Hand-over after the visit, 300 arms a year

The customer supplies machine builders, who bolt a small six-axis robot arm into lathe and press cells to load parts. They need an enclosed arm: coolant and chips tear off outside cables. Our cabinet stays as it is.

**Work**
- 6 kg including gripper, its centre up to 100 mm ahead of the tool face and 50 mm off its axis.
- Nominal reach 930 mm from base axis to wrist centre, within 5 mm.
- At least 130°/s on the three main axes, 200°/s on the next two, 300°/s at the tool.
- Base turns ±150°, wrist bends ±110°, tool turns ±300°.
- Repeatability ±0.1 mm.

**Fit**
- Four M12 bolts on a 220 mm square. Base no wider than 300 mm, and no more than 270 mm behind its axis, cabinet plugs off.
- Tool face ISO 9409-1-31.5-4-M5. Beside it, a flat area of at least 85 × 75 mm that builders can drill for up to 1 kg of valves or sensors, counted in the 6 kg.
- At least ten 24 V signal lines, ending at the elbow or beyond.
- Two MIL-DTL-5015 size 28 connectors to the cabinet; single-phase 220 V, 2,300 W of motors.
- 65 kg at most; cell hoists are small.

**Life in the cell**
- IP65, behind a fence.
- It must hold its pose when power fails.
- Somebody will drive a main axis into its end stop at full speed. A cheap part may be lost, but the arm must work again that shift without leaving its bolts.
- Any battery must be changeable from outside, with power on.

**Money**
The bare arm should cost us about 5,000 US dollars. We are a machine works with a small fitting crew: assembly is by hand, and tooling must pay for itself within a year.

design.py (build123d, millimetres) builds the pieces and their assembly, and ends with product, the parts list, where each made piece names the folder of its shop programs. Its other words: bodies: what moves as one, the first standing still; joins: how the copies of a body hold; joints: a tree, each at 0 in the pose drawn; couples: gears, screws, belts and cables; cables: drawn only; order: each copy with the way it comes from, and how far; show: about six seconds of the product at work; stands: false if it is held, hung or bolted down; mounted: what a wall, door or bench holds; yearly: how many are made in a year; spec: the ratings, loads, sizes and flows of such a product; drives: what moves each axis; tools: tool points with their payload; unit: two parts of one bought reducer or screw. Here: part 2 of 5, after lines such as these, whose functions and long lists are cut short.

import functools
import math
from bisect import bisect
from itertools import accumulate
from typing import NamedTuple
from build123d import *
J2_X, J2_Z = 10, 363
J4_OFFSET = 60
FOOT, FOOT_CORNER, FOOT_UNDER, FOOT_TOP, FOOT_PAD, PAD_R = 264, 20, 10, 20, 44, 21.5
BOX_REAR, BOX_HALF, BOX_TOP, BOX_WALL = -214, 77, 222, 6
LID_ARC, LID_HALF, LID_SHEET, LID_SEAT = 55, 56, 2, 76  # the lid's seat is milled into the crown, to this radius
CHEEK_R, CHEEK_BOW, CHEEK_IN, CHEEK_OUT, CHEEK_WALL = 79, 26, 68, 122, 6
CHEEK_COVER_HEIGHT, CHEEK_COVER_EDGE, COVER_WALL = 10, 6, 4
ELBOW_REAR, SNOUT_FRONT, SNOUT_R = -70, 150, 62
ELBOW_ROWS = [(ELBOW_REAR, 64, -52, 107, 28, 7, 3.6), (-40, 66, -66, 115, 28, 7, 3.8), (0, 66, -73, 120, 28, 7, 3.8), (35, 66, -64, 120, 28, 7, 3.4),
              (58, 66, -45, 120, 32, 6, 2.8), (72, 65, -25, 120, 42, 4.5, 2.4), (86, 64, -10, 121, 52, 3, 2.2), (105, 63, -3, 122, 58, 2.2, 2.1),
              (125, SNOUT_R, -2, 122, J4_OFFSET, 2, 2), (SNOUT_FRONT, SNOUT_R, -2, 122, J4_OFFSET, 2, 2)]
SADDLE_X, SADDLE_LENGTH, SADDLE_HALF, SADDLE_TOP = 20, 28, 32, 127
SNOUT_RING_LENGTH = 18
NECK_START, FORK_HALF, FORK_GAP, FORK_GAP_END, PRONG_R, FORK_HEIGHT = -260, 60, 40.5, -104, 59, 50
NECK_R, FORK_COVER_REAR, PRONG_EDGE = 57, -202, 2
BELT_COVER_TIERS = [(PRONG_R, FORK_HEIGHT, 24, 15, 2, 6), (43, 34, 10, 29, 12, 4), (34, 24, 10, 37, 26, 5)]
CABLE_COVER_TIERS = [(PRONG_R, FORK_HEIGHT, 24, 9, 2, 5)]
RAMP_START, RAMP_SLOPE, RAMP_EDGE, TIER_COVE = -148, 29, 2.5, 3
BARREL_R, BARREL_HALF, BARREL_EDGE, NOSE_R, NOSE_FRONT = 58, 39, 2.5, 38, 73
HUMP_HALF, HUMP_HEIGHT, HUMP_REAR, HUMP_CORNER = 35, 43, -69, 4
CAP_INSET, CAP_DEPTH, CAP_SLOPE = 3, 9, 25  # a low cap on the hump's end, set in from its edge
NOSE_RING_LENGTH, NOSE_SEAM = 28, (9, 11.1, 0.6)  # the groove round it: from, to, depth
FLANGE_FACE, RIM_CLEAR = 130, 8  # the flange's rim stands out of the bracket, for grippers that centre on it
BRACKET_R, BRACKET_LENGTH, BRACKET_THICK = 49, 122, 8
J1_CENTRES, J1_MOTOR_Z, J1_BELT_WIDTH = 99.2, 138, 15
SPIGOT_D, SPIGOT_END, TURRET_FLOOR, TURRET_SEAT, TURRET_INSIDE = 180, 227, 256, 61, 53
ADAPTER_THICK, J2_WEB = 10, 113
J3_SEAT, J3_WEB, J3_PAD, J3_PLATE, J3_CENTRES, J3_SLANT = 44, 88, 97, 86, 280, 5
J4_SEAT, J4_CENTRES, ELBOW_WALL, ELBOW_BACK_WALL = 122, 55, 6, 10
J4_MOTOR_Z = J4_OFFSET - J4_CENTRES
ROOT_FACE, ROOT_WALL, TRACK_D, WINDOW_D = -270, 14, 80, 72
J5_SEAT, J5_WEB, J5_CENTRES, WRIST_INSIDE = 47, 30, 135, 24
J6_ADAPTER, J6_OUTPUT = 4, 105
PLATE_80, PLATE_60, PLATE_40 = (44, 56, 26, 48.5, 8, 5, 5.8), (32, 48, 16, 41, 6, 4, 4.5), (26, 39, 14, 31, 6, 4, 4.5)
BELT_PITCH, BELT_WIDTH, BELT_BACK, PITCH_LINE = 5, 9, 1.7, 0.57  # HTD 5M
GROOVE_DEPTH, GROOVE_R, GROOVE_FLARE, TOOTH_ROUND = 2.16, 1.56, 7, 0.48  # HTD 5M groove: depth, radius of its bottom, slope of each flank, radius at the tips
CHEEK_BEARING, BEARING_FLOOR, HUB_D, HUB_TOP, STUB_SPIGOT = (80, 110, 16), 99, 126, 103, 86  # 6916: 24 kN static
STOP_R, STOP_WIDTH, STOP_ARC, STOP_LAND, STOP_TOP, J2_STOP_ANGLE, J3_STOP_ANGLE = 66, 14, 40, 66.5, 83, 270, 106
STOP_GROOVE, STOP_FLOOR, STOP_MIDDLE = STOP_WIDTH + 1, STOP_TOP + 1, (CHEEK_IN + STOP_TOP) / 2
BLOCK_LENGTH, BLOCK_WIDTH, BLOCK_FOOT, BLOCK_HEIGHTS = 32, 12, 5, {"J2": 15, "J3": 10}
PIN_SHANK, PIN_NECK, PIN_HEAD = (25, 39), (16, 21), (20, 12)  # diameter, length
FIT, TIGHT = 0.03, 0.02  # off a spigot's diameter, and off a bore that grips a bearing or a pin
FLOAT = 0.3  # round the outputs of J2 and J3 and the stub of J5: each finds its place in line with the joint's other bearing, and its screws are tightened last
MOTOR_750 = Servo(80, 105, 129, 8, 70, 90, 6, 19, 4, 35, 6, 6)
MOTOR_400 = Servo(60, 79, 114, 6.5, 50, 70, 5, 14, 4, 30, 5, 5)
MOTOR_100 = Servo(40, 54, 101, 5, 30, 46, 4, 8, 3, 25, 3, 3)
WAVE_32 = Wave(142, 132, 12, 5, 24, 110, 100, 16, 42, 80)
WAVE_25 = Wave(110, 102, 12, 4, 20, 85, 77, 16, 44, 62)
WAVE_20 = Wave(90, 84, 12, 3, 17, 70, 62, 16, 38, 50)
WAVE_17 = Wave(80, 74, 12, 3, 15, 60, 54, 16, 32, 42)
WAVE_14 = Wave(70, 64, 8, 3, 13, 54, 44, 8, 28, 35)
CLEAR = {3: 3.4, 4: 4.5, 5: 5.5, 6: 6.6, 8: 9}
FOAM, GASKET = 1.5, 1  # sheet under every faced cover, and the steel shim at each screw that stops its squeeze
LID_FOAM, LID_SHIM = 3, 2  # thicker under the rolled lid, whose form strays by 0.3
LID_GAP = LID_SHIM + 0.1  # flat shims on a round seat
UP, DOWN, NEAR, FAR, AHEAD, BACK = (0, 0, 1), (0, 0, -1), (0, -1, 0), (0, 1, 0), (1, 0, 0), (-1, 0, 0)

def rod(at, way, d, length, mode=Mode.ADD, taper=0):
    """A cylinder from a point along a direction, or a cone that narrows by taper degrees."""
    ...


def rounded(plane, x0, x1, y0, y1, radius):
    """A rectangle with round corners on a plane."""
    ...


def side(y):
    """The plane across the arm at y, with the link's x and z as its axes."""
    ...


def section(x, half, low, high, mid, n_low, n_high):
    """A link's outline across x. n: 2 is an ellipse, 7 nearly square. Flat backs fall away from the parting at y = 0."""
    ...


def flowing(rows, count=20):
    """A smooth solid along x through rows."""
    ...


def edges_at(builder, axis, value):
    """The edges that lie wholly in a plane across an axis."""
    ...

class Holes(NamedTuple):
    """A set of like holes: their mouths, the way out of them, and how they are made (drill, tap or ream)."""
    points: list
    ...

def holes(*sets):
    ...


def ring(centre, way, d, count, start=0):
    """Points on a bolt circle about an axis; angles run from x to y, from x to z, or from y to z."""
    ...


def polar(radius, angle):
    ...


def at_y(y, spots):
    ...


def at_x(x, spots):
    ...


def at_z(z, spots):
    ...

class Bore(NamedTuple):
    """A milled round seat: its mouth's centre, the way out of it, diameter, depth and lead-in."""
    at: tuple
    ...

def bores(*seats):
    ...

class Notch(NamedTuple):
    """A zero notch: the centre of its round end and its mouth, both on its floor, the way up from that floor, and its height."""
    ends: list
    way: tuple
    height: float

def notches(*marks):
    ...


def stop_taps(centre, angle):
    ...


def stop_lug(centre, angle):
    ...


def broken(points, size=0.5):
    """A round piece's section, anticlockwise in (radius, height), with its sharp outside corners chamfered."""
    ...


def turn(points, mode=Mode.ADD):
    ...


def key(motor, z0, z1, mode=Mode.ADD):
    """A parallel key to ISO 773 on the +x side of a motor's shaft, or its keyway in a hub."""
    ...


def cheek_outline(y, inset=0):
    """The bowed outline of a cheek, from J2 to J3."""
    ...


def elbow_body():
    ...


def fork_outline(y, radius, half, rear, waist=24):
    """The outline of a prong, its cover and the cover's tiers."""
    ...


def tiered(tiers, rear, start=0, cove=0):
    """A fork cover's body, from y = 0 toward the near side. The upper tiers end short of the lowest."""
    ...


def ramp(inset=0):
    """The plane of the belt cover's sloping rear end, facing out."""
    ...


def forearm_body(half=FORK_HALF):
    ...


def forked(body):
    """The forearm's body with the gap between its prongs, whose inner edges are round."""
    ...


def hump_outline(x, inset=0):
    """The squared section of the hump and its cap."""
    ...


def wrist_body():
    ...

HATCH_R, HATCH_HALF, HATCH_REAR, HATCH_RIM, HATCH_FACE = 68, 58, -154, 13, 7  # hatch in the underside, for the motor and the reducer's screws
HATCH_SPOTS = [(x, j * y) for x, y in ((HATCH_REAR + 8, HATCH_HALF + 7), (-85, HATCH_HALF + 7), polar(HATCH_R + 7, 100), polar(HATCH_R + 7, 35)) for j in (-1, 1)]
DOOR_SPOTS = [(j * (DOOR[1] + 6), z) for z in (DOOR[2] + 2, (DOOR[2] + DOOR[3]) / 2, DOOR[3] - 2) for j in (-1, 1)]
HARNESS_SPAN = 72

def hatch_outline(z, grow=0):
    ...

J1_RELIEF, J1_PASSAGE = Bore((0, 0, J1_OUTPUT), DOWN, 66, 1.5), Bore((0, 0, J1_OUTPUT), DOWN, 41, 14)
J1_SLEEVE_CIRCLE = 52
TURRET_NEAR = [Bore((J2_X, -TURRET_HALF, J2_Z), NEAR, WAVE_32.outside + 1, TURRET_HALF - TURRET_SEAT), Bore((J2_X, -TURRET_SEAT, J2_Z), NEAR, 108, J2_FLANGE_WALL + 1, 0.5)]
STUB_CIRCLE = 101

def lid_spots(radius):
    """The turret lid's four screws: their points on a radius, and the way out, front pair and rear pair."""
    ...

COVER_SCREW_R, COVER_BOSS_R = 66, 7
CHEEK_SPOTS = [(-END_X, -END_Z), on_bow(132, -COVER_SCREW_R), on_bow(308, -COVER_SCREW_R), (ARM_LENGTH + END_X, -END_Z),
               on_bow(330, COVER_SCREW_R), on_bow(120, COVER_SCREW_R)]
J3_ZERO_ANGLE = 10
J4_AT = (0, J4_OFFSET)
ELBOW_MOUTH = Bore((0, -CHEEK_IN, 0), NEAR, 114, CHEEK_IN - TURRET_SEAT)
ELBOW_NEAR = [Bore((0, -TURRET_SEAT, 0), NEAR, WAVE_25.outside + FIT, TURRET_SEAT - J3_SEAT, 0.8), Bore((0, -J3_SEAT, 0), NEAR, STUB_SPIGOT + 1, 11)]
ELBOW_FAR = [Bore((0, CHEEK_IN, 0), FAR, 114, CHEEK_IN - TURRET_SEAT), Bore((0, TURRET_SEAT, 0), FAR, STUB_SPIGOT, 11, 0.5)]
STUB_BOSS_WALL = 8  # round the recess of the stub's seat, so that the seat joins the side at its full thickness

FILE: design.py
ELBOW_FRONT = [Bore((SNOUT_FRONT, *J4_AT), AHEAD, WAVE_20.outside, SNOUT_FRONT - J4_SEAT, 0.8), Bore((J4_SEAT, *J4_AT), AHEAD, 74, 10)]
GUARD_D, GUARD_WALL, GUARD_LENGTH, GUARD_SEAT = 34, 2, 152, 22  # a still tube keeps the leads off the J4 drive tube
# The reducer alone locates the drive tube. Its 6805 bearing is held between the tube's shoulder and the pulley, and floats in a greased H7 seat, clear of the floor
TUBE_BEARING, TUBE_END_ROOM = (25, 37, 7), 1
ELBOW_BACK = [Bore((ELBOW_REAR, *J4_AT), BACK, TUBE_BEARING[1], TUBE_BEARING[2] + TUBE_END_ROOM, 0.5), Bore((ELBOW_REAR, *J4_AT), BACK, GUARD_D + 0.1, GUARD_SEAT + 1)]
J3_FLANGE_TAPS = Holes(ring((0, -J3_SEAT, 0), NEAR, WAVE_25.circle, 12, 15), NEAR, 4, 10, "tap")
J3_STUB_TAPS = Holes(ring((0, TURRET_SEAT, 0), FAR, STUB_CIRCLE, 6), FAR, 4, 10, "tap")
J3_STOP_TAPS = stop_taps((0, 0), J3_STOP_ANGLE)
ELBOW_ZERO = Notch(at_y(61, [polar(CHEEK_R + k, J3_ZERO_ANGLE + 90) for k in (3, 9)]), FAR, 5)
J4_FLANGE_TAPS = Holes(ring((J4_SEAT, *J4_AT), AHEAD, WAVE_20.circle, 12, 15), AHEAD, 3, 9, "tap")
SNOUT_CIRCLE = 110
SNOUT_TAPS = Holes(ring((SNOUT_FRONT, *J4_AT), AHEAD, SNOUT_CIRCLE, 8, 22.5), AHEAD, 4, 12, "tap", True)
ELBOW_COVER_SPOTS = [(j * y, z) for y, z in ((53, -38), (45, 84)) for j in (-1, 1)]
ELBOW_COVER_TAPS = Holes(at_x(ELBOW_REAR, ELBOW_COVER_SPOTS), BACK, 4, 11, "tap", True)
J4_PLATE_TAPS = Holes([(ELBOW_REAR, j * PLATE_60[3], J4_MOTOR_Z + i * PLATE_60[2]) for i in (-1, 1) for j in (-1, 1)], BACK, 4, 9, "tap", True)
J4_WINDOW = (-32, 32, J4_MOTOR_Z - 43, J4_MOTOR_Z + 32)
# M20 x 1.5, one for power and one for signals; the wrist's leads part here to free the J4 belt
WRIST_SOCKETS = Holes([(ELBOW_REAR, j * 38, J4_OFFSET) for j in (1, -1)], BACK, 20, ELBOW_BACK_WALL, "tap")
# The earth wire parts here too: the run that arrives and the run that goes on each have a lug and a screw of their own
ELBOW_EARTHS = Holes(at_x(ELBOW_REAR, [(-26, 94), (24, 82)]), BACK, 4, ELBOW_BACK_WALL, "tap")
EARTH_WAY = Holes([(ELBOW_REAR, 26, 94)], BACK, 9, ELBOW_BACK_WALL)
USER_SOCKET = Holes([(SADDLE_X, 0, SADDLE_TOP)], UP, 12, 14, "tap")  # M12 socket for the user's signals
SADDLE_TAPS = Holes([(SADDLE_X, j * 22, SADDLE_TOP) for j in (-1, 1)], UP, 5, 7, "tap", True)  # for a valve or bracket


@functools.cache
def elbow_room():
    """The J4 motor's bay."""
    wall = ELBOW_WALL
    rows = [(x - wall * (low > -60 and x > 0) * 0.6, half - wall, low + wall + 2 * (40 < x < 100), high - wall, *rest) for x, half, low, high, *rest in ELBOW_ROWS]
    with BuildPart() as part:
        add(flowing(rows, 22))
        split(bisect_by=Plane.YZ.offset(ELBOW_REAR + ELBOW_BACK_WALL), keep=Keep.TOP)
        split(bisect_by=Plane.YZ.offset(J4_SEAT - 9), keep=Keep.BOTTOM)
        rod((0, -J3_SEAT + 10, 0), NEAR, 123, 40, Mode.SUBTRACT)
        rod((0, TURRET_SEAT - 10, 0), FAR, ELBOW_FAR[0].d + 2 * STUB_BOSS_WALL, 20, Mode.SUBTRACT)
        rod((ELBOW_REAR, *J4_AT), AHEAD, GUARD_D + 10, GUARD_SEAT, Mode.SUBTRACT)
        for spot in ELBOW_COVER_TAPS.points:
            rod(spot, AHEAD, 14, 17, Mode.SUBTRACT)
    return part.part


def make_elbow():
    with BuildPart() as part:
        add(elbow_body())
        stop_lug((0, 0), J3_STOP_ANGLE)
        add(elbow_room(), mode=Mode.SUBTRACT)
        extrude(rounded(Plane.YZ.offset(ELBOW_REAR), *J4_WINDOW, 6), ELBOW_BACK_WALL, mode=Mode.SUBTRACT)
        bores(ELBOW_MOUTH, *ELBOW_NEAR, *ELBOW_FAR, *ELBOW_FRONT, *ELBOW_BACK)
        holes(J3_FLANGE_TAPS, J3_STUB_TAPS, J4_FLANGE_TAPS, SNOUT_TAPS, ELBOW_COVER_TAPS, J4_PLATE_TAPS, WRIST_SOCKETS, ELBOW_EARTHS, EARTH_WAY, USER_SOCKET, SADDLE_TAPS,
              *J3_STOP_TAPS)
        notches(ELBOW_ZERO)
    return part.part


# The cover behind the elbow, from its rim at x = 0
ELBOW_COVER_ROWS = [(-64, 46, -24, 84, 28, 4, 3), (-58, 54, -36, 95, 28, 5, 3.3), (-45, 60, -45, 102, 28, 6, 3.5), (-25, 62.5, -50, 105.5, 28, 7, 3.6),
                    (0, *ELBOW_ROWS[0][1:])]
ELBOW_COVER_DEPTH, ELBOW_COVER_SEAT = -ELBOW_COVER_ROWS[0][0], 29
ELBOW_COVER_HOLES = Holes(at_x(-ELBOW_COVER_DEPTH, ELBOW_COVER_SPOTS), BACK, CLEAR[4], ELBOW_COVER_DEPTH, sink=(10, ELBOW_COVER_DEPTH - ELBOW_COVER_SEAT))
ELBOW_NOTCHES = [at_x(-ELBOW_COVER_SEAT, [(y, z), (y + math.copysign(8, y), z + math.copysign(8, z))]) for y, z in ELBOW_COVER_SPOTS]


@functools.cache
def elbow_cover_casting():
    wall = COVER_WALL + 1
    rows = [(x + wall * k, half - wall * f, low + wall * f, high - wall * f, *rest)
            for (x, half, low, high, *rest), k, f in zip(ELBOW_COVER_ROWS, (0.9, 0.7, 0.3, 0, 0.2), (0.6, 0.8, 1, 1, 1))]
    with BuildPart() as part:
        add(flowing(ELBOW_COVER_ROWS, 12))
        with BuildPart(mode=Mode.PRIVATE) as hollow:
            add(flowing(rows, 12))
            for spot in at_x(2, ELBOW_COVER_SPOTS):
                rod(spot, BACK, 17, 66, Mode.SUBTRACT, taper=-1.5)
        add(hollow.part, mode=Mode.SUBTRACT)
    return part.part


def make_elbow_cover():
    with BuildPart() as part:
        add(elbow_cover_casting())
        holes(ELBOW_COVER_HOLES)
        with BuildSketch(Plane.YZ.offset(-ELBOW_COVER_SEAT)):
            for seat, mouth in ELBOW_NOTCHES:
                SlotCenterPoint(mouth[1:], seat[1:], ELBOW_COVER_HOLES.sink[0])
        extrude(amount=-ELBOW_COVER_DEPTH, mode=Mode.SUBTRACT)
    return part.part


# ================================================================ forearm

ROOT_LIP = 4
ROOT_BORES = [Bore((ROOT_FACE - ROOT_LIP, 0, 0), BACK, WAVE_20.small, ROOT_LIP, 0.5), Bore((ROOT_FACE, 0, 0), BACK, 40, ROOT_WALL + 3, 0.5)]
ROOT_BACK_FACE = Bore((ROOT_FACE + ROOT_WALL + 4, 0, 0), AHEAD, 69, 4)
ROOT_HOLES = Holes(ring((ROOT_FACE, 0, 0), BACK, WAVE_20.small_circle, 16), BACK, CLEAR[3], ROOT_WALL)
COLLAR_CIRCLE = 48
COLLAR_TAPS = Holes(ring((ROOT_FACE, 0, 0), BACK, COLLAR_CIRCLE, 2, 90), BACK, 3, ROOT_WALL, "tap")
FORK_END_WALL, FORK_WALL, CHANNEL_FLOOR = 7, 8, 47
FORK_NEAR = [Bore((0, -FORK_HALF, 0), NEAR, WAVE_17.outside, FORK_HALF - J5_SEAT, 0.5), Bore((0, -J5_SEAT, 0), NEAR, WAVE_17.small + 2, 8)]
FORK_FAR = [Bore((0, FORK_HALF, 0), FAR, 86, FORK_HALF - CHANNEL_FLOOR), Bore((0, CHANNEL_FLOOR, 0), FAR, 68, 8, 0.5)]
J5_FLANGE_TAPS = Holes(ring((0, -J5_SEAT, 0), NEAR, WAVE_17.circle, 12, 15), NEAR, 3, J5_SEAT - FORK_GAP, "tap")
WRIST_STUB_CIRCLE = 76
J5_STUB_TAPS = Holes(ring((0, CHANNEL_FLOOR, 0), FAR, WRIST_STUB_CIRCLE, 4, 45), FAR, 3, CHANNEL_FLOOR - FORK_GAP, "tap")
FORK_BOSS = 14
FORK_SPOTS = [(50, 0), *[(x, j * 42) for x in (-98, FORK_COVER_REAR + 11) for j in (-1, 1)]]
FORK_TAPS = {hand: Holes(at_y(hand * FORK_HALF, FORK_SPOTS), (0, hand, 0), 4, 9, "tap", True) for hand in (1, -1)}
J5_PLATE_TAPS = Holes([(-J5_CENTRES + i * PLATE_40[2], -FORK_HALF, j * PLATE_40[3]) for i in (-1, 1) for j in (-1, 1)], NEAR, 4, FORK_WALL, "tap")
FOREARM_EARTH = Holes([(-150, FORK_HALF, 37)], FAR, 4, FORK_WALL, "tap")
FOREARM_ZEROS = [Notch(at_y(NECK_R - 2, [(NECK_START + k, 0) for k in (5, -3)]), FAR, 3), Notch(at_y(FORK_GAP - 0.5, [(0, PRONG_R + k) for k in (0.5, 6)]), FAR, FORK_HALF - FORK_GAP + 0.5)]
# Windows in the side walls, and pockets in the prongs
FORK_WINDOWS = {-1: (-J5_CENTRES - 31, -J5_CENTRES + 23, -23, 23), 1: (-184, -J5_CENTRES + 23, -30, 30)}
FORK_POCKETS = {-1: (-100, -48, -34, 34), 1: (-125, -20, -27, 27)}


@functools.cache
def forearm_room():
    """The J5 motor's bay."""
    start, end = ROOT_FACE + ROOT_WALL + 2, FORK_GAP_END - FORK_END_WALL
    with BuildPart() as part:
        add(flowing([(start, 47, -47, 47, 0, 2, 2), (-244, 50, -50, 48, 0, 2.3, 2), (-227, 51, -50, 48, 0, 2.9, 2.2), (-212, 56, -49, 48, 0, 3.9, 3.2), (-195, 60, -48, 48, 0, 5, 5),
                     (end, 60, -48, 48, 0, 5, 5)], 24))
        Box(700, 2 * (FORK_HALF - FORK_WALL), 200, mode=Mode.INTERSECT)
        for hand in (1, -1):
            for spot in at_y(hand * FORK_HALF, FORK_SPOTS[3:]):
                rod(spot, (0, -hand, 0), 13, 16, Mode.SUBTRACT)
    return part.part


def fork_pockets():
    with BuildPart() as part:
        for hand, pocket in FORK_POCKETS.items():
            extrude(rounded(side(hand * (FORK_HALF + 6)), *pocket, 10), FORK_HALF + 6 - CHANNEL_FLOOR - 0.9 * (hand > 0), dir=(0, -hand, 0), taper=3)
    return part.part


def make_forearm():
    with BuildPart() as part:
        add(forked(forearm_body()))
        with BuildPart(mode=Mode.PRIVATE) as track:
            rod((NECK_START, 0, 0), BACK, TRACK_D, NECK_START - ROOT_FACE + ROOT_LIP)
            chamfer(edges_at(track, Axis.X, ROOT_FACE - ROOT_LIP), 1)
        add(track.part)
        add([forearm_room(), fork_pockets()], mode=Mode.SUBTRACT)
        rod((FORK_GAP_END + 1, 0, 0), BACK, WINDOW_D, FORK_END_WALL + 2, Mode.SUBTRACT)
        for hand, window in FORK_WINDOWS.items():
            extrude(rounded(side(hand * FORK_HALF), *window, 6), FORK_WALL + 1, dir=(0, -hand, 0), mode=Mode.SUBTRACT)
        bores(*ROOT_BORES, ROOT_BACK_FACE, *FORK_NEAR, *FORK_FAR)
        holes(ROOT_HOLES, COLLAR_TAPS, J5_FLANGE_TAPS, J5_STUB_TAPS, *FORK_TAPS.values(), J5_PLATE_TAPS, FOREARM_EARTH)
        notches(*FOREARM_ZEROS)
    return part.part


@functools.cache
def fork_cover_casting(belt):
    """The stepped cover over the J5 belt, or the flat one over the cables."""
    tiers = BELT_COVER_TIERS if belt else CABLE_COVER_TIERS
    walls = (6, COVER_WALL + 0.5, COVER_WALL)
    with BuildPart() as part:
        add(tiered(tiers, FORK_COVER_REAR, cove=TIER_COVE))
        if belt:
            split(bisect_by=ramp(), keep=Keep.BOTTOM)
            fillet(part.faces().filter_by(ramp())[0].edges(), RAMP_EDGE)
        with BuildPart(mode=Mode.PRIVATE) as hollow:
            add(tiered([(r - w, half - w, waist, top - COVER_WALL, max(slope, 4), 2) for (r, half, waist, top, slope, _), w in zip(tiers, walls)], FORK_COVER_REAR + walls[0], -1))
            if belt:
                split(bisect_by=ramp(COVER_WALL), keep=Keep.BOTTOM)
            for spot in at_y(1, FORK_SPOTS):
                rod(spot, NEAR, FORK_BOSS, tiers[0][3], Mode.SUBTRACT, taper=-3)
        add(hollow.part, mode=Mode.SUBTRACT)
    return part.part


FORK_COVER_SEAT = 5
BELT_COVER_HOLES, CABLE_COVER_HOLES = [Holes(at_y(-top, FORK_SPOTS), NEAR, CLEAR[4], top, sink=(8, top - FORK_COVER_SEAT)) for top in (BELT_COVER_TIERS[0][3], CABLE_COVER_TIERS[0][3])]


def make_belt_cover():
    with BuildPart() as part:
        add(fork_cover_casting(True))
        holes(BELT_COVER_HOLES)
    return part.part


def make_cable_cover():
    with BuildPart() as part:
        add(fork_cover_casting(False))
        holes(CABLE_COVER_HOLES)
    return part.part


# ================================================================ wrist

WRIST_BEARING_FLOOR, NOSE_BORE_END = 27, 38
WRIST_NEAR = [Bore((0, -BARREL_HALF, 0), NEAR, WAVE_17.small, BARREL_HALF - J5_WEB, 0.5), Bore((0, -J5_WEB, 0), NEAR, 42, J5_WEB - WRIST_INSIDE + 2)]  # the pilot is finished through the hole, in line with the bearing
WRIST_FAR = [Bore((0, BARREL_HALF, 0), FAR, 65 - TIGHT, BARREL_HALF - WRIST_BEARING_FLOOR, 0.5), Bore((0, WRIST_BEARING_FLOOR, 0), FAR, 61, WRIST_BEARING_FLOOR + WRIST_INSIDE)]
NOSE_BORE = Bore((NOSE_FRONT, 0, 0), AHEAD, 56, NOSE_FRONT - NOSE_BORE_END, 0.5)
J5_OUTPUT_HOLES = Holes(ring((0, -J5_WEB, 0), NEAR, WAVE_17.small_circle, 16), NEAR, CLEAR[3], J5_WEB - WRIST_INSIDE)
J6_FLANGE_TAPS = Holes(ring((NOSE_FRONT, 0, 0), AHEAD, WAVE_14.circle, 8, 22.5), AHEAD, 3, 9, "tap", True)
CAP_HALF, CAP_HEIGHT = HUMP_HALF - CAP_INSET, HUMP_HEIGHT - CAP_INSET
CAP_SPOTS = [(j * (CAP_HALF - 7.5), i * (CAP_HEIGHT - 7.5)) for i in (-1, 1) for j in (-1, 1)]
CAP_TAPS = Holes(at_x(HUMP_REAR, CAP_SPOTS), BACK, 3, 8, "tap", True)
WRIST_EARTH = Holes([(HUMP_REAR, 0, 13 - HUMP_HEIGHT)], BACK, 4, 7, "tap", True)
WRIST_ZERO = Notch(at_y(HUMP_HALF + 1, [(-BARREL_R - k, 0) for k in (-0.7, 5)]), FAR, BARREL_HALF - HUMP_HALF - 1)


def hump_room(x, length, inset):
    with BuildPart() as part:
        extrude(hump_outline(x, inset), length, dir=AHEAD)
        for spot in at_x(x, CAP_SPOTS):
            rod(spot, AHEAD, 10, length, Mode.SUBTRACT)
        rod((x, *WRIST_EARTH.points[0][1:]), AHEAD, 13, length, Mode.SUBTRACT)
    return part.part


@functools.cache
def wrist_room():
    """The J6 motor's bay."""
    with BuildPart() as part:
        rod((0, 1.5 - WRIST_INSIDE, 0), FAR, 2 * (BARREL_R - 6), 2 * WRIST_INSIDE - 1.5)
        fillet(part.edges().filter_by(GeomType.CIRCLE), 3)
        add(hump_room(HUMP_REAR - 30, 64, 8))
    return part.part


def make_wrist():
    with BuildPart() as part:
        add(wrist_body())
        add(wrist_room(), mode=Mode.SUBTRACT)
        bores(*WRIST_NEAR, *WRIST_FAR, NOSE_BORE)
        holes(J5_OUTPUT_HOLES, J6_FLANGE_TAPS, CAP_TAPS, WRIST_EARTH)
        notches(WRIST_ZERO)
    return part.part


CAP_SEAT = 4
CAP_HOLES = Holes(at_x(-CAP_DEPTH, CAP_SPOTS), BACK, CLEAR[3], CAP_DEPTH, sink=(6, CAP_DEPTH - CAP_SEAT))


def cap_outline(plane, inset=0):
    return rounded(plane, inset - CAP_HALF, CAP_HALF - inset, inset - CAP_HEIGHT, CAP_HEIGHT - inset, 7 - inset / 2)


@functools.cache
def motor_cap_casting():
    with BuildPart() as part:
        extrude(cap_outline(Plane.YZ), -CAP_DEPTH, taper=CAP_SLOPE)
        fillet(edges_at(part, Axis.X, -CAP_DEPTH), 3)
        with BuildPart(mode=Mode.PRIVATE) as hollow:
            extrude(cap_outline(Plane.YZ, 5), COVER_WALL - CAP_DEPTH, taper=10)
            fillet(edges_at(hollow, Axis.X, COVER_WALL - CAP_DEPTH), 2)
            for spot in at_x(0, CAP_SPOTS):
                rod(spot, BACK, 10, CAP_DEPTH, Mode.SUBTRACT, taper=-4)
        add(hollow.part, mode=Mode.SUBTRACT)
    return part.part


def make_motor_cap():
    with BuildPart() as part:
        add(motor_cap_casting())
        holes(CAP_HOLES)
    return part.part


# ================================================================ turned pieces: sections in (radius, height) but for the rings and the flange

def motor_spots(motor, z):
    return ring((0, 0, z), UP, motor.circle, 2 if motor.frame == 40 else 4, 45)


def flange_spots(wave, z):
    return ring((0, 0, z), UP, wave.circle, wave.count, 180 / wave.count)


def output_spots(wave, z):
    return ring((0, 0, z), UP, wave.small_circle, wave.small_count, 22.5 * (wave.small_count == 8))


J2_SPIGOT, J6_SPIGOT, J2_RELIEF, J6_RELIEF = 3, 4, (1, 56), (0.75, 26)  # reliefs: depth, radius
J2_SEAL, J6_SEAL = (36, 47, 7), (14, MOTOR_100.pilot, 5)  # on the wave generators' hubs; they keep the grease from the motors' bearings and brakes
LIP_WALL, LIP_HEIGHT = 1.5, 2


def adapter_section(motor, wave, spigot_d, spigot, thick, relief, seal, rim, steps=()):
    """Between a motor and a reducer, with a spigot into the casting. A lip centres the reducer by its flange, and the face is relieved under the flexspline's diaphragm.
    rim: the outside below the lip; steps: the bore between the seal and the motor's pilot."""
    spigot_r, lip, floor, clamped = (spigot_d - FIT) / 2, wave.outside / 2, thick - relief[0], relief[1]
    return broken([(motor.pilot / 2, -spigot), (spigot_r, -spigot), (spigot_r, 0), *rim, (lip + LIP_WALL, thick + LIP_HEIGHT), (lip, thick + LIP_HEIGHT), (lip, thick),
                   (clamped, thick), (clamped, floor), (seal[1] / 2, floor), *steps])


J2_LIP_R, J6_LIP_R = WAVE_32.outside / 2, WAVE_14.outside / 2
J2_SEAL_FLOOR, J2_PILOT_FLOOR = ADAPTER_THICK - J2_RELIEF[0] - J2_SEAL[2], 0.75 * MOTOR_750.shoulder + 0.5 - J2_SPIGOT
J2_ADAPTER = adapter_section(MOTOR_750, WAVE_32, TURRET_NEAR[1].d, J2_SPIGOT, ADAPTER_THICK, J2_RELIEF, J2_SEAL, [(J2_LIP_R, 0), (J2_LIP_R, 6), (J2_LIP_R + LIP_WALL, 7.5)],
                             [(J2_SEAL[1] / 2, J2_SEAL_FLOOR), (J2_SEAL[0] / 2 + 2, J2_SEAL_FLOOR), (J2_SEAL[0] / 2 + 2, J2_PILOT_FLOOR), (MOTOR_750.pilot / 2, J2_PILOT_FLOOR)])
J2_ADAPTER_HOLES = [Holes(motor_spots(MOTOR_750, -J2_SPIGOT), DOWN, 6, J2_SPIGOT + ADAPTER_THICK - J2_RELIEF[0], "tap"), Holes(flange_spots(WAVE_32, 0), DOWN, CLEAR[5], ADAPTER_THICK)]
# At J6 one bore takes the motor's pilot and the seal, so that it is cut in one chucking with the lip.
J6_ADAPTER_SECTION = adapter_section(MOTOR_100, WAVE_14, NOSE_BORE.d, J6_SPIGOT, J6_ADAPTER, J6_RELIEF, J6_SEAL, [(J6_LIP_R + LIP_WALL, 0)])
J6_ADAPTER_HOLES = [Holes(motor_spots(MOTOR_100, -J6_SPIGOT), DOWN, 4, J6_SPIGOT + J6_ADAPTER - J6_RELIEF[0], "tap"), Holes(flange_spots(WAVE_14, 0), DOWN, CLEAR[3], J6_ADAPTER)]


def make_j2_adapter():
    with BuildPart() as part:
        turn(J2_ADAPTER)
        holes(*J2_ADAPTER_HOLES)
    return part.part


def make_j6_adapter():
    with BuildPart() as part:
        turn(J6_ADAPTER_SECTION)
        holes(*J6_ADAPTER_HOLES)
    return part.part


# Bores of the O-rings, all of cord 1.5 and squeezed by a fifth
O_RINGS = {"J2 flange": 115, "J2 output": 87, "J3 flange": 90, "J3 output": 66, "J4 flange": 75, "J4 output": 53, "J5 flange": 64, "J5 output": 45, "J6": 54,
           "Support stub": 83, "Wrist stub": 65}
SPIGOT_RING_Z = -2.5


def spigot_groove(stub):
    """Diameter and ends of the groove for the O-ring on a stub's spigot."""
    return O_RINGS[stub] + 0.6, SPIGOT_RING_Z - 1.05, SPIGOT_RING_Z + 1.05


def groove(d, start, end):
    turn([(d / 2, start), (d / 2 + 3, start), (d / 2 + 3, end), (d / 2, end)], Mode.SUBTRACT)


# Hollow stub of J2 and J3: seal track 85, and a seat on which the 6916 bearing floats, 1 off the shoulder; the reducer alone takes the thrust.
STUB_TRACK, STUB_SEAT, STUB_FLANGE, STUB_BORE, STUB_LEDGE = 85, CHEEK_BEARING[0] - TIGHT, 10, 72, 14
STUB_BEARING = BEARING_FLOOR - CHEEK_BEARING[2] - TURRET_SEAT
STUB_SHOULDER, STUB_END = STUB_BEARING - 1, STUB_BEARING + CHEEK_BEARING[2] + 2
STUB = broken([(40, -5), ((STUB_SPIGOT - FIT) / 2, -5), ((STUB_SPIGOT - FIT) / 2, 0), (56, 0), (56, STUB_FLANGE), (STUB_TRACK / 2, STUB_FLANGE), (STUB_TRACK / 2, STUB_SHOULDER),
               (STUB_SEAT / 2, STUB_SHOULDER), (STUB_SEAT / 2, STUB_END), (STUB_BORE / 2, STUB_END)], 0.6)
STUB += [(STUB_BORE / 2, STUB_LEDGE), (38.5, STUB_LEDGE), (38.5, 0)]
STUB_HOLES = Holes(ring((0, 0, STUB_FLANGE), UP, STUB_CIRCLE, 6), UP, CLEAR[4], STUB_FLANGE, sink=(8, 4.5))


def make_support_stub():
    with BuildPart() as part:
        turn(STUB)
        groove(*spigot_groove("Support stub"))
        holes(STUB_HOLES)
    return part.part


# Its liner, over whose round mouth the leads bend, snaps in behind the ledge.
LINER_BARB, LINER_BORE = STUB_BORE / 2 + 0.4, STUB_BORE / 2 - 1.5
LINER = [(LINER_BORE + 0.4, STUB_LEDGE - 3), (LINER_BARB - 0.8, STUB_LEDGE - 3), (LINER_BARB, STUB_LEDGE - 0.7), (LINER_BARB, STUB_END), (40, STUB_END), (40, STUB_END + 3),
         (LINER_BORE, STUB_END + 3, 3), (LINER_BORE, STUB_LEDGE - 2)]
LINER_WAIST = (STUB_BORE - 0.2, STUB_LEDGE - 0.1, STUB_END)


def make_stub_liner():
    with BuildPart() as part:
        turn(LINER)
        groove(*LINER_WAIST)
    return part.part


# Hollow stub of J5: a sliding seat for a 6810 bearing, and its seal's track. The spigot floats in the fork, so that the bearing centres the stub.
WRIST_SPIGOT_R = (FORK_FAR[1].d - FLOAT) / 2

WRIST_SEAT, WRIST_SPIGOT, WRIST_STUB_FLANGE, WRIST_STUB_LENGTH = 50 - TIGHT, 6, 5, CHANNEL_FLOOR - WRIST_BEARING_FLOOR
WRIST_STUB = broken([(22, -WRIST_STUB_LENGTH), (WRIST_SEAT / 2, -WRIST_STUB_LENGTH), (WRIST_SEAT / 2, -WRIST_SPIGOT), (WRIST_SPIGOT_R, -WRIST_SPIGOT), (WRIST_SPIGOT_R, 0), (42, 0),
                     (42, WRIST_STUB_FLANGE), (22, WRIST_STUB_FLANGE)])
J5_SLEEVE_CIRCLE = 57
J5_SLEEVE_TAPS = Holes(ring((0, 0, WRIST_STUB_FLANGE), UP, J5_SLEEVE_CIRCLE, 2, 90), UP, 3, 7, "tap", True)
WRIST_STUB_HOLES = Holes(ring((0, 0, WRIST_STUB_FLANGE), UP, WRIST_STUB_CIRCLE, 4, 45), UP, CLEAR[3], WRIST_STUB_FLANGE)


def make_wrist_stub():
    with BuildPart() as part:
        turn(WRIST_STUB)
        groove(*spigot_groove("Wrist stub"))
        holes(WRIST_STUB_HOLES, J5_SLEEVE_TAPS)
    return part.part


SLIP = 0.2  # on the diameter of an acetal piece that is slid in, and then screwed
# Every mouth that the leads pass is rounded.
J1_SLEEVE_LENGTH, J1_SLEEVE_R, J1_SLEEVE_BORE = 116, (J1_PASSAGE.d - SLIP) / 2, 35
J1_SLEEVE = broken([(J1_SLEEVE_BORE / 2, -J1_SLEEVE_LENGTH, 2), (J1_SLEEVE_R, -J1_SLEEVE_LENGTH), (J1_SLEEVE_R, 0), (30, 0), (30, 4), (J1_SLEEVE_BORE / 2, 4, 5)], 0.6)
J1_SLEEVE_HOLES = Holes(ring((0, 0, 4), UP, J1_SLEEVE_CIRCLE, 3), UP, CLEAR[3], 4)
J5_SLEEVE_LENGTH, J5_SLEEVE_BORE = WRIST_STUB_LENGTH + WRIST_STUB_FLANGE - 1, 36
J5_SLEEVE = broken([(J5_SLEEVE_BORE / 2, -J5_SLEEVE_LENGTH, 3), (22 - SLIP / 2, -J5_SLEEVE_LENGTH), (22 - SLIP / 2, 0), (33, 0), (33, 2), (J5_SLEEVE_BORE / 2, 2, 6)])
J5_SLEEVE_HOLES = Holes(ring((0, 0, 2), UP, J5_SLEEVE_CIRCLE, 2, 90), UP, CLEAR[3], 2)
# The J4 sleeve keeps the leads off the spinning drive tube: a collar holds its front end, and a 6703 bearing in the pulley its turned rear end.
# The collar ends in a bell mouth, and a second one, over which the J4 belt still passes, is pressed on behind the pulley.
J4_SLEEVE_D, J4_SLEEVE_WALL, J4_SLEEVE_LENGTH, SLEEVE_BEARING, JOURNAL_LENGTH = 18, 2, 284, (17, 23, 4), 15
JOURNAL_R, SLEEVE_BORE_R = (SLEEVE_BEARING[0] - 0.05) / 2, J4_SLEEVE_D / 2 - J4_SLEEVE_WALL
J4_SLEEVE = [(SLEEVE_BORE_R + 0.4, 0), (JOURNAL_R - 0.3, 0), (JOURNAL_R, 1), (JOURNAL_R, JOURNAL_LENGTH), (J4_SLEEVE_D / 2, JOURNAL_LENGTH + 2), (J4_SLEEVE_D / 2, J4_SLEEVE_LENGTH),
             (SLEEVE_BORE_R, J4_SLEEVE_LENGTH), (SLEEVE_BORE_R, 0.8)]
BELL_R, BELL_LENGTH, BELL_ROUND, BELL_SOCKET, BELL_BORE = 15, 7, 6, 5.5, JOURNAL_R - 0.04


def bell(z):
    """A bell mouth's section, from the sleeve's end at z."""
    return [(BELL_R, z + BELL_LENGTH, 1.5), (SLEEVE_BORE_R, z + BELL_LENGTH, BELL_ROUND), (SLEEVE_BORE_R, z)]


BELL_MOUTH = broken([(BELL_BORE, -BELL_SOCKET), (BELL_R, -BELL_SOCKET), *bell(0), (BELL_BORE, 0)], 0.4)
COLLAR_R, COLLAR_BORE = (ROOT_BORES[1].d - SLIP) / 2, (J4_SLEEVE_D + SLIP) / 2
COLLAR = broken([(COLLAR_BORE, -ROOT_WALL + 1), (COLLAR_R, -ROOT_WALL + 1), (COLLAR_R, 0), (28, 0), (28, 3), (BELL_R, 3), *bell(3), (COLLAR_BORE, 3)])
COLLAR_HOLES = [Holes(ring((0, 0, 3), UP, COLLAR_CIRCLE, 2, 90), UP, CLEAR[3], 3), Holes([(COLLAR_R, 0, -ROOT_WALL / 2)], AHEAD, 4, COLLAR_R - COLLAR_BORE + 1, "tap")]


def make_j1_sleeve():
    with BuildPart() as part:
        turn(J1_SLEEVE)
        holes(J1_SLEEVE_HOLES)
    return part.part


def make_j4_sleeve():
    with BuildPart() as part:
        turn(J4_SLEEVE)
    return part.part


def make_tube_guard():
    return make_ring(GUARD_D - 2 * GUARD_WALL, GUARD_D, GUARD_LENGTH)


def make_sleeve_collar():
    with BuildPart() as part:
        turn(COLLAR)
        holes(*COLLAR_HOLES)
    return part.part


def make_bell_mouth():
    with BuildPart() as part:
        turn(BELL_MOUTH)
    return part.part


def make_j5_sleeve():
    with BuildPart() as part:
        turn(J5_SLEEVE)
        holes(J5_SLEEVE_HOLES)
    return part.part


# The J1 stop's pin slides into its socket with retaining compound. Its neck has round ends, and its head keeps the blow at one height.
NECK_END, PIN_LENGTH = PIN_SHANK[1] + PIN_NECK[1], PIN_SHANK[1] + PIN_NECK[1] + PIN_HEAD[1]
PIN_R, NECK_ROUND = (PIN_SHANK[0] - FIT) / 2, (PIN_HEAD[0] - PIN_NECK[0]) / 2
STOP_PIN = broken([(0, 0), (PIN_R, 0), (PIN_R, PIN_SHANK[1]), (PIN_HEAD[0] / 2, PIN_SHANK[1]), (PIN_HEAD[0] / 2, PIN_LENGTH), (0, PIN_LENGTH)], 0.8)


def make_stop_pin():
    with BuildPart() as part:
        turn(STOP_PIN)
        with BuildSketch(Plane.XZ) as neck:
            with Locations((PIN_HEAD[0] / 2, NECK_END - PIN_NECK[1] / 2)):
                SlotOverall(PIN_NECK[1], 2 * NECK_ROUND, rotation=90)
        revolve(neck.sketch, Axis.Z, mode=Mode.SUBTRACT)
    return part.part


# J4 drive tube, from its socket's mouth at z = 0 back to the pulley: seat for a 6805 bearing
HOLLOW_SHAFT, HOLLOW_BORE, HOLLOW_STUB, SOCKET_DEPTH = 30, 21, 14, 13
TUBE_MOUTH = J4_SEAT - HOLLOW_STUB + SOCKET_DEPTH
TUBE_SHOULDER = TUBE_MOUTH - ELBOW_REAR - TUBE_BEARING[2]
TUBE_TAIL = 25  # behind the elbow, in the pulley
TUBE_LENGTH = TUBE_MOUTH - ELBOW_REAR + TUBE_TAIL
DRIVE_TUBE = broken([(HOLLOW_SHAFT / 2, 0), (19, 0), (19, 20), (13.5, 26), (13.5, TUBE_SHOULDER), (12.5, TUBE_SHOULDER), (12.5, TUBE_LENGTH), (HOLLOW_BORE / 2, TUBE_LENGTH),
                     (HOLLOW_BORE / 2, SOCKET_DEPTH), (HOLLOW_SHAFT / 2, SOCKET_DEPTH)], 0.4)
FLAT_DEPTH, FLAT_LENGTH, SOCKET_SCREW_Z, PULLEY_SCREW_Z = 0.5, 8, 7, 9
SOCKET_TAPS = [Holes([(19 * way[0], 19 * way[1], SOCKET_SCREW_Z)], way, 4, 5, "tap") for way in (AHEAD, FAR)]
TUBE_FLAT_Z = TUBE_MOUTH - ELBOW_REAR + PULLEY_SCREW_Z


def flats(radius, z):
    """Two flats, square to each other, for set screws."""
    with PolarLocations(radius - FLAT_DEPTH + 2, 2, 0, 180):
        with Locations((0, 0, z)):
            Box(4, 14, FLAT_LENGTH, mode=Mode.SUBTRACT)


def make_drive_tube():
    with BuildPart() as part:
        turn(DRIVE_TUBE)
        flats(12.5, TUBE_FLAT_Z)
        holes(*SOCKET_TAPS)
    return part.part


class Pulley(NamedTuple):
    """An HTD 5M pulley: hub from z = 0, then a flange, then the teeth.
    steps: depths at which the bore narrows, and to what. heel, nose: diameter of a step of 1 at the hub's end, or past the teeth."""
    teeth: int
    bore: int
    hub: int
    flange: int
    length: float
    width: float
    steps: tuple = ()
    heel: int = 0
    nose: int = 0

    @property
    def tip(self):
        return self.teeth * BELT_PITCH / (2 * math.pi) - PITCH_LINE

    @property
    def start(self):
        return self.length - self.width

    @property
    def section(self):
        radii, top = [self.bore / 2, *[d / 2 for _, d in self.steps]], self.length + bool(self.nose)
        heel = [(self.heel / 2, 0), (self.heel / 2, 1), (self.hub / 2, 1)] if self.heel else [(self.hub / 2, 0)]
        nose = [(self.nose / 2, self.length), (self.nose / 2, top)] if self.nose else []
        steps = [(r, depth) for k, (depth, _) in enumerate(self.steps) for r in radii[k:k + 2]]
        return broken([(radii[0], 0), *heel, (self.hub / 2, self.start - 1.5), (self.flange / 2, self.start - 1.5), (self.flange / 2, self.start), (self.tip, self.start),
                       (self.tip, self.length), *nose, (radii[-1], top), *steps[::-1]], 0.4)


ARM_PULLEY, WRIST_PULLEY = Pulley(24, 14, 26, 43, 26.5, 12.5), Pulley(16, 8, 16, 30, 22.5, 11.5)
# The sleeve's bearing is shut in between the tube's end and a lip of the pulley.
SLEEVE_BEARING_Z = TUBE_TAIL + 0.1
TUBE_PULLEY = Pulley(24, 25, 35, 43, 30.5, 12.5, ((SLEEVE_BEARING_Z, SLEEVE_BEARING[1] - TIGHT / 2), (SLEEVE_BEARING_Z + SLEEVE_BEARING[2], HOLLOW_BORE)), heel=28)
# J1: the reducer's hollow shaft, how far it stands out, and the recess by which the pulley is centred on it.
J1_SHAFT, J1_SHAFT_BORE, J1_SHAFT_END, J1_SHAFT_CIRCLE, J1_RECESS, J1_CAP = 59, 46, 12, 52, 3, 2
J1_MOTOR_PULLEY, J1_INPUT_PULLEY = Pulley(32, 19, 34, 56, 24.5, J1_BELT_WIDTH), Pulley(48, J1_SHAFT, 68, 82, 28.5, J1_BELT_WIDTH, ((J1_RECESS, 44),), nose=62)
J1_PULLEY_TAP = Holes([(0, J1_MOTOR_PULLEY.hub / 2, 4)], FAR, 4, 8.5, "tap")
J1_PULLEY_HOLES = Holes(ring((0, 0, J1_INPUT_PULLEY.length + 1), UP, J1_SHAFT_CIRCLE, 6), UP, CLEAR[4], J1_INPUT_PULLEY.length + 1 - J1_RECESS)
TUBE_PULLEY_TAPS = [Holes([(TUBE_PULLEY.hub / 2 * way[0], TUBE_PULLEY.hub / 2 * way[1], PULLEY_SCREW_Z)], way, 4, 6, "tap") for way in (AHEAD, FAR)]


def toothed(pulley):
    """The outline of the teeth, with a groove on +x: a round bottom, flanks that flare, and rounded tips."""
    bottom = pulley.tip - GROOVE_DEPTH + GROOVE_R
    (x, y), (u, v) = polar(GROOVE_R, 90 + GROOVE_FLARE), polar(GROOVE_DEPTH, GROOVE_FLARE)
    with BuildSketch(mode=Mode.PRIVATE) as gap:
        with BuildLine():
            ThreePointArc((bottom + x, y), (bottom - GROOVE_R, 0), (bottom + x, -y))
            Polyline((bottom + x, -y), (bottom + x + u, -y - v), (bottom + x + u, y + v), (bottom + x, y))
        make_face()
    with BuildSketch() as teeth:
        Circle(pulley.tip)
        with PolarLocations(0, pulley.teeth):
            add(gap.sketch, mode=Mode.SUBTRACT)
        fillet([corner for corner in teeth.vertices() if math.hypot(corner.X, corner.Y) > pulley.tip - 0.01], TOOTH_ROUND)
    return teeth.sketch


def pulley_blank(pulley):
    turn(pulley.section)
    with BuildSketch(Plane.XY.offset(pulley.start)) as gaps:
        Circle(pulley.tip + 1)
        add(toothed(pulley), mode=Mode.SUBTRACT)
    extrude(gaps.sketch, pulley.width, mode=Mode.SUBTRACT)


def make_arm_pulley():
    with BuildPart() as part:
        pulley_blank(ARM_PULLEY)
        key(MOTOR_400, 0, ARM_PULLEY.length, Mode.SUBTRACT)
    return part.part


def make_wrist_pulley():
    with BuildPart() as part:
        pulley_blank(WRIST_PULLEY)
        key(MOTOR_100, 0, WRIST_PULLEY.length, Mode.SUBTRACT)
    return part.part


def make_tube_pulley():
    with BuildPart() as part:
        pulley_blank(TUBE_PULLEY)
        holes(*TUBE_PULLEY_TAPS)
    return part.part


def make_j1_motor_pulley():
    with BuildPart() as part:
        pulley_blank(J1_MOTOR_PULLEY)
        key(MOTOR_750, 0, J1_MOTOR_PULLEY.length, Mode.SUBTRACT)
        holes(J1_PULLEY_TAP)
    return part.part


def make_j1_input_pulley():
    with BuildPart() as part:
        pulley_blank(J1_INPUT_PULLEY)
        holes(J1_PULLEY_HOLES)
    return part.part


# Snout ring: holds a lip seal 80 x 95 x 8. Nose ring: sits on the J6 unit's flange, clear of the adapter's lip. Both have their screws in open scallops.
SNOUT_SEAT, NOSE_SEAT = 9, 22
SNOUT_RING = broken([(41, -3), ((WAVE_20.outside - FIT) / 2, -3), ((WAVE_20.outside - FIT) / 2, 0), (SNOUT_R, 0), (SNOUT_R, SNOUT_RING_LENGTH), (47.5, SNOUT_RING_LENGTH),
                     (47.5, SNOUT_RING_LENGTH - 8), (41, SNOUT_RING_LENGTH - 8)], 0.8)
SNOUT_HOLES = Holes(ring((0, 0, SNOUT_SEAT), UP, SNOUT_CIRCLE, 8, 22.5), UP, CLEAR[4], SNOUT_SEAT)
NOSE_FLOOR, NOSE_RECESS_R, NOSE_RECESS = J6_ADAPTER + WAVE_14.flange, J6_LIP_R + LIP_WALL + 0.1, J6_ADAPTER + LIP_HEIGHT + 0.5
NOSE_RING = broken([(NOSE_RECESS_R, 0.5), (NOSE_R, 0.5), (NOSE_R, NOSE_RING_LENGTH), (27.5, NOSE_RING_LENGTH), (27.5, NOSE_FLOOR), (J6_LIP_R, NOSE_FLOOR),
                    (J6_LIP_R, NOSE_RECESS), (NOSE_RECESS_R, NOSE_RECESS)], 0.4)
NOSE_HOLES = Holes(flange_spots(WAVE_14, NOSE_SEAT), UP, CLEAR[3], NOSE_SEAT - NOSE_FLOOR)
SNOUT_SCALLOP, NOSE_SCALLOP = 9, 6.5
NOSE_GROOVE = (2 * (NOSE_R - NOSE_SEAM[2]), *NOSE_SEAM[:2])
SNOUT_ZERO = Notch(at_z(SNOUT_RING_LENGTH - 2, [(52, 0), (SNOUT_R + 3, 0)]), UP, 2)
NOSE_ZERO = Notch(at_z(NOSE_SEAT, [(NOSE_R, 0), (NOSE_R + 4, 0)]), UP, NOSE_RING_LENGTH - NOSE_SEAT)


def scallops(seat, circle, width):
    with BuildSketch(Plane.XY.offset(seat)) as sketch:
        with PolarLocations(circle / 2 + 6, 8, 22.5):
            SlotCenterToCenter(12, width)
    extrude(sketch.sketch, 12, mode=Mode.SUBTRACT)


def make_snout_ring():
    with BuildPart() as part:
        turn(SNOUT_RING)
        scallops(SNOUT_SEAT, SNOUT_CIRCLE, SNOUT_SCALLOP)
        holes(SNOUT_HOLES)
        notches(SNOUT_ZERO)
    return part.part


def make_nose_ring():
    with BuildPart() as part:
        turn(NOSE_RING)
        groove(*NOSE_GROOVE)
        scallops(NOSE_SEAT, WAVE_14.circle, NOSE_SCALLOP)
        holes(NOSE_HOLES)
        notches(NOSE_ZERO)
    return part.part


# Tool face to ISO 9409-1-31.5-4-M5: rim 40 h8, recess 20 H7, dowel hole 5 H7. The bracket sits on the collar round it.
FLANGE_LENGTH = FLANGE_FACE - J6_OUTPUT
FLANGE_COLLAR, BRACKET_CIRCLE = FLANGE_LENGTH - RIM_CLEAR - BRACKET_THICK, 62
TOOL_FLANGE = broken([(0, 0), (WAVE_14.small / 2, 0), (WAVE_14.small / 2, -3), (35, -3), (35, FLANGE_COLLAR), (20 - FIT / 2, FLANGE_COLLAR), (20 - FIT / 2, FLANGE_LENGTH),
                      (10, FLANGE_LENGTH), (10, FLANGE_LENGTH - 6), (0, FLANGE_LENGTH - 6)], 0.4)
FLANGE_HOLES = [Holes(ring((0, 0, FLANGE_LENGTH), UP, 31.5, 4, 45), UP, 5, 9, "tap", True), Holes(ring((0, 0, FLANGE_LENGTH), UP, 31.5, 1, 90), UP, 5, 6, "ream", True),
                Holes(output_spots(WAVE_14, FLANGE_COLLAR), UP, CLEAR[3], FLANGE_COLLAR, sink=(6, 3.3)),
                Holes(ring((0, 0, FLANGE_COLLAR), UP, BRACKET_CIRCLE, 4, 45), UP, 4, FLANGE_COLLAR + 3, "tap")]
FLANGE_ZERO = Notch(at_z(4, [(35, 0), (40, 0)]), DOWN, 7)


def make_tool_flange():
    with BuildPart() as part:
        turn(TOOL_FLANGE)
        for spot in FLANGE_HOLES[2].points:  # the heads of the reducer's screws pass the rim in eight shallow flutes
            rod(spot, UP, FLANGE_HOLES[2].sink[0], FLANGE_LENGTH - FLANGE_COLLAR, Mode.SUBTRACT)
        holes(*FLANGE_HOLES)
        notches(FLANGE_ZERO)
    return part.part


# ================================================================ plates and sheet

BRACKET_BORE, BRACKET_SINK = 40.3, 9.2
BRACKET_HOLES = Holes(ring((0, 0, BRACKET_THICK), UP, BRACKET_CIRCLE, 4, 45), UP, CLEAR[4], BRACKET_THICK)


def make_tool_bracket():
    with BuildPart() as part:
        with BuildSketch() as outline:
            Circle(BRACKET_R)
            with Locations((0, BRACKET_LENGTH / 2)):
                Rectangle(2 * BRACKET_R, BRACKET_LENGTH)
            fillet(outline.vertices().group_by(Axis.Y)[-1], 2)
            Circle(BRACKET_BORE / 2, mode=Mode.SUBTRACT)
        extrude(amount=BRACKET_THICK)
        with Locations(*BRACKET_HOLES.points):
            CounterSinkHole(CLEAR[4] / 2, BRACKET_SINK / 2, counter_sink_angle=90)
    return part.part


def motor_plate(motor, sizes, ahead=0, taps=()):
    """Slid in its slots to tension the belt. ahead: how much longer it is toward +x."""
    length, width, along, across, thick, _, slot = sizes
    with BuildPart() as part:
        with BuildSketch():
            with Locations((ahead / 2, 0)):
                RectangleRounded(2 * length + ahead, 2 * width, 6)
            with GridLocations(2 * along, 2 * across, 2, 2):
                SlotCenterToCenter(3, slot, mode=Mode.SUBTRACT)
        extrude(amount=thick)
        bores(plate_bore(motor, thick))
        holes(plate_taps(motor, thick), *taps)
    return part.part


def plate_bore(motor, thick):
    return Bore((0, 0, 0), DOWN, motor.pilot, thick, 0.5)


def plate_taps(motor, thick):
    return Holes(motor_spots(motor, 0), DOWN, motor.screw, thick, "tap")


# The base's bar hangs on two posts from the J1 motor's plate. The leads are tied to its ends, before their loop
POST_X, POST_Y, BASE_POST, BASE_BAR_HALF = 53, 24, 100, 57
POST_TAPS = Holes([(POST_X, j * POST_Y, 0) for j in (-1, 1)], DOWN, 4, PLATE_80[4], "tap")


def make_j1_motor_plate():
    return motor_plate(MOTOR_750, PLATE_80, POST_X + 7 - PLATE_80[0], [POST_TAPS])


def make_arm_motor_plate():
    return motor_plate(MOTOR_400, PLATE_60)


def make_wrist_motor_plate():
    return motor_plate(MOTOR_100, PLATE_40)


def pierce(spots, d):
    with Locations(*spots):
        Circle(d / 2, mode=Mode.SUBTRACT)


def pulley_cap(pulley, motor, thick):
    """The pulley's outer flange, which also clamps it on its shaft."""
    with BuildPart() as part:
        with BuildSketch():
            Circle(pulley.flange / 2)
            pierce([(0, 0)], CLEAR[motor.end_screw])
        extrude(amount=thick)
    return part.part


ARM_CAP, WRIST_CAP = 3, 2


def make_arm_pulley_cap():
    return pulley_cap(ARM_PULLEY, MOTOR_400, ARM_CAP)


def make_wrist_pulley_cap():
    return pulley_cap(WRIST_PULLEY, MOTOR_100, WRIST_CAP)


def make_j1_pulley_cap():
    """The lower flange, which carries the belt."""
    with BuildPart() as part:
        with BuildSketch():
            Circle(J1_INPUT_PULLEY.flange / 2)
            pierce([(0, 0)], J1_INPUT_PULLEY.steps[0][1])
            pierce([spot[:2] for spot in J1_PULLEY_HOLES.points], CLEAR[4])
        extrude(amount=J1_CAP)
    return part.part


# Rear plate, seen from inside: x is the robot's y, y is its z. Cut-outs for two MIL-DTL-5015 size 28 receptacles
REAR_PLATE, REAR_SHEET = (-74, 74, FOOT_UNDER + 2, BOX_TOP - 1), 3
SOCKET_Z, SOCKET_CUTOUT, SOCKET_SQUARE, SOCKET_SIDE = (54, 108), 44, 39.7, 50.8  # MIL-DTL-5015, shell 28
SOCKET_GASKET, SOCKET_GAP = 1, 0.8  # free, and squeezed
SOCKET_SPOTS = [(i * SOCKET_SQUARE / 2, z + j * SOCKET_SQUARE / 2) for z in SOCKET_Z for i in (-1, 1) for j in (-1, 1)]
SOCKET_PLATE_TAPS = Holes(at_z(REAR_SHEET, SOCKET_SPOTS), UP, 3, REAR_SHEET, "tap")
BOARD, BOARD_CORNER, BOARD_Z, BOARD_THICK, STANDOFF = (100, 62), 2, 168, 1.6, 10
BOARD_HOLES = [(i * (BOARD[0] / 2 - 4.5), j * (BOARD[1] / 2 - 4.5)) for i in (-1, 1) for j in (-1, 1)]
CELL_SPOT, CELL_THREAD = (40, 81), 20  # a sealed holder lets the encoders' cell be changed from outside, with the cabinet on
# Standoffs and earth stud are stud-welded to the inner face, and masked for the paint, so that no hole passes the plate
STANDOFF_SPOTS, EARTH_SPOT = [(x, BOARD_Z + y, REAR_SHEET) for x, y in BOARD_HOLES], (-42, 80, REAR_SHEET)
STANDOFF_THREAD, EARTH_STUD = Holes([(0, 0, STANDOFF)], UP, 3, 6, "tap"), 10


def make_rear_plate():
    with BuildPart() as part:
        with BuildSketch():
            add(rounded(Plane.XY, *REAR_PLATE, 11))
            pierce(DOOR_SPOTS, CLEAR[4])
            pierce([(0, z) for z in SOCKET_Z], SOCKET_CUTOUT)
            pierce([CELL_SPOT], CELL_THREAD + 0.3)
        extrude(amount=REAR_SHEET)
        holes(SOCKET_PLATE_TAPS)
    return part.part


def make_battery_board():
    with BuildPart() as part:
        with BuildSketch():
            RectangleRounded(*BOARD, BOARD_CORNER)
            pierce(BOARD_HOLES, 3.2)
        extrude(amount=BOARD_THICK)
    return part.part


THIN_SHEET = 2


def make_bottom_plate():
    with BuildPart() as part:
        with BuildSketch():
            add(hatch_outline(0, HATCH_RIM - 1))
            pierce(HATCH_SPOTS, CLEAR[4])
        extrude(amount=THIN_SHEET)
    return part.part


def tie_bar(half, span, pitch, slots):
    with BuildPart() as part:
        with BuildSketch():
            RectangleRounded(2 * half, 16, 4)
            pierce([(j * span / 2, 0) for j in (-1, 1)], CLEAR[4])
            with GridLocations(pitch, 0, slots, 1):
                SlotOverall(7, 3, rotation=90, mode=Mode.SUBTRACT)
        extrude(amount=THIN_SHEET)
    return part.part


def make_harness_bar():
    return tie_bar(HARNESS_SPAN / 2 + 7, HARNESS_SPAN, 18, 4)


def make_base_bar():
    return tie_bar(BASE_BAR_HALF, 2 * POST_Y, 2 * POST_Y + 18, 2)


def block_hole(joint):
    """The screw's head lies deeper than the block is crushed."""
    return Holes([(BLOCK_LENGTH, 0, BLOCK_HEIGHTS[joint] / 2)], AHEAD, CLEAR[3], BLOCK_LENGTH, sink=(6, BLOCK_LENGTH - BLOCK_FOOT))


def stop_block(joint):
    """Its nose has the radius of the groove's end."""
    with BuildPart() as part:
        with BuildSketch():
            Rectangle(BLOCK_LENGTH, BLOCK_WIDTH, align=(Align.MIN, Align.CENTER))
            SlotOverall(2 * BLOCK_LENGTH, STOP_GROOVE, mode=Mode.INTERSECT)
        extrude(amount=BLOCK_HEIGHTS[joint])
        holes(block_hole(joint))
    return part.part


def make_j2_stop_block():
    return stop_block("J2")


def make_j3_stop_block():
    return stop_block("J3")


LID_WINDOW = (38, 46)  # of its gasket: half its arc in degrees, half its width


def shim_eye(screw):
    """The hole in a gasket that keeps a screw's shim."""
    return 2 * screw - 0.2


def rolled(inner, thick, hole, window=None):
    """A sheet rolled to the turret's crown, about the y axis."""
    def band(arc, half):
        return dict(profiles=rounded(Plane.XY.rotated((0, arc - 90, 0)), inner, inner + thick, -half, half, 0), axis=Axis((0, 0, 0), NEAR), revolution_arc=2 * arc)

    with BuildPart() as part:
        revolve(**band(LID_ARC, LID_HALF))
        if window:
            revolve(**band(*window), mode=Mode.SUBTRACT)
        for points, way in lid_spots(inner + thick + 1):
            holes(Holes([(x - J2_X, y, z - J2_Z) for x, y, z in points], way, hole, thick + 2))
    return part.part


def make_turret_lid():
    return rolled(LID_SEAT + LID_GAP, LID_SHEET, CLEAR[4])


def make_lid_gasket():
    return rolled(LID_SEAT + LID_GAP - LID_FOAM, LID_FOAM, shim_eye(4), LID_WINDOW)


def gasket(outer, inner, spots, screw, boss):
    """A flat frame between two outlines on the XY plane, with an eye at each screw."""
    with BuildPart() as part:
        with BuildSketch():
            add(inner)
            pierce(spots, boss)
        extrude(amount=FOAM)
        opening = part.part
    with BuildPart() as part:
        extrude(outer, FOAM, dir=UP)
        add(opening, mode=Mode.SUBTRACT)
        holes(Holes(at_z(FOAM, spots), UP, shim_eye(screw), FOAM))
    return part.part


def flat(plane, outline):
    return plane.to_local_coords(outline)


def make_cheek_gasket():
    return gasket(flat(side(0), cheek_outline(0, 0.2)), flat(side(0), cheek_outline(0, CHEEK_WALL)), CHEEK_SPOTS, 4, 2 * COVER_BOSS_R + 2)


def make_fork_gasket():
    outlines = [flat(side(0), fork_outline(0, PRONG_R - w, FORK_HEIGHT - w, FORK_COVER_REAR + w)) for w in (0.3, 6)]
    return gasket(*outlines, FORK_SPOTS, 4, FORK_BOSS)


def make_elbow_gasket():
    _, half, low, high, *rest = ELBOW_ROWS[0]
    outlines = [flat(Plane.YZ, Face(section(0, half - w, low + w, high - w, *rest))) for w in (0.3, 5)]
    return gasket(*outlines, ELBOW_COVER_SPOTS, 4, 15)


def make_cap_gasket():
    return gasket(cap_outline(Plane.XY, 0.3), cap_outline(Plane.XY, 5), CAP_SPOTS, 3, 10)
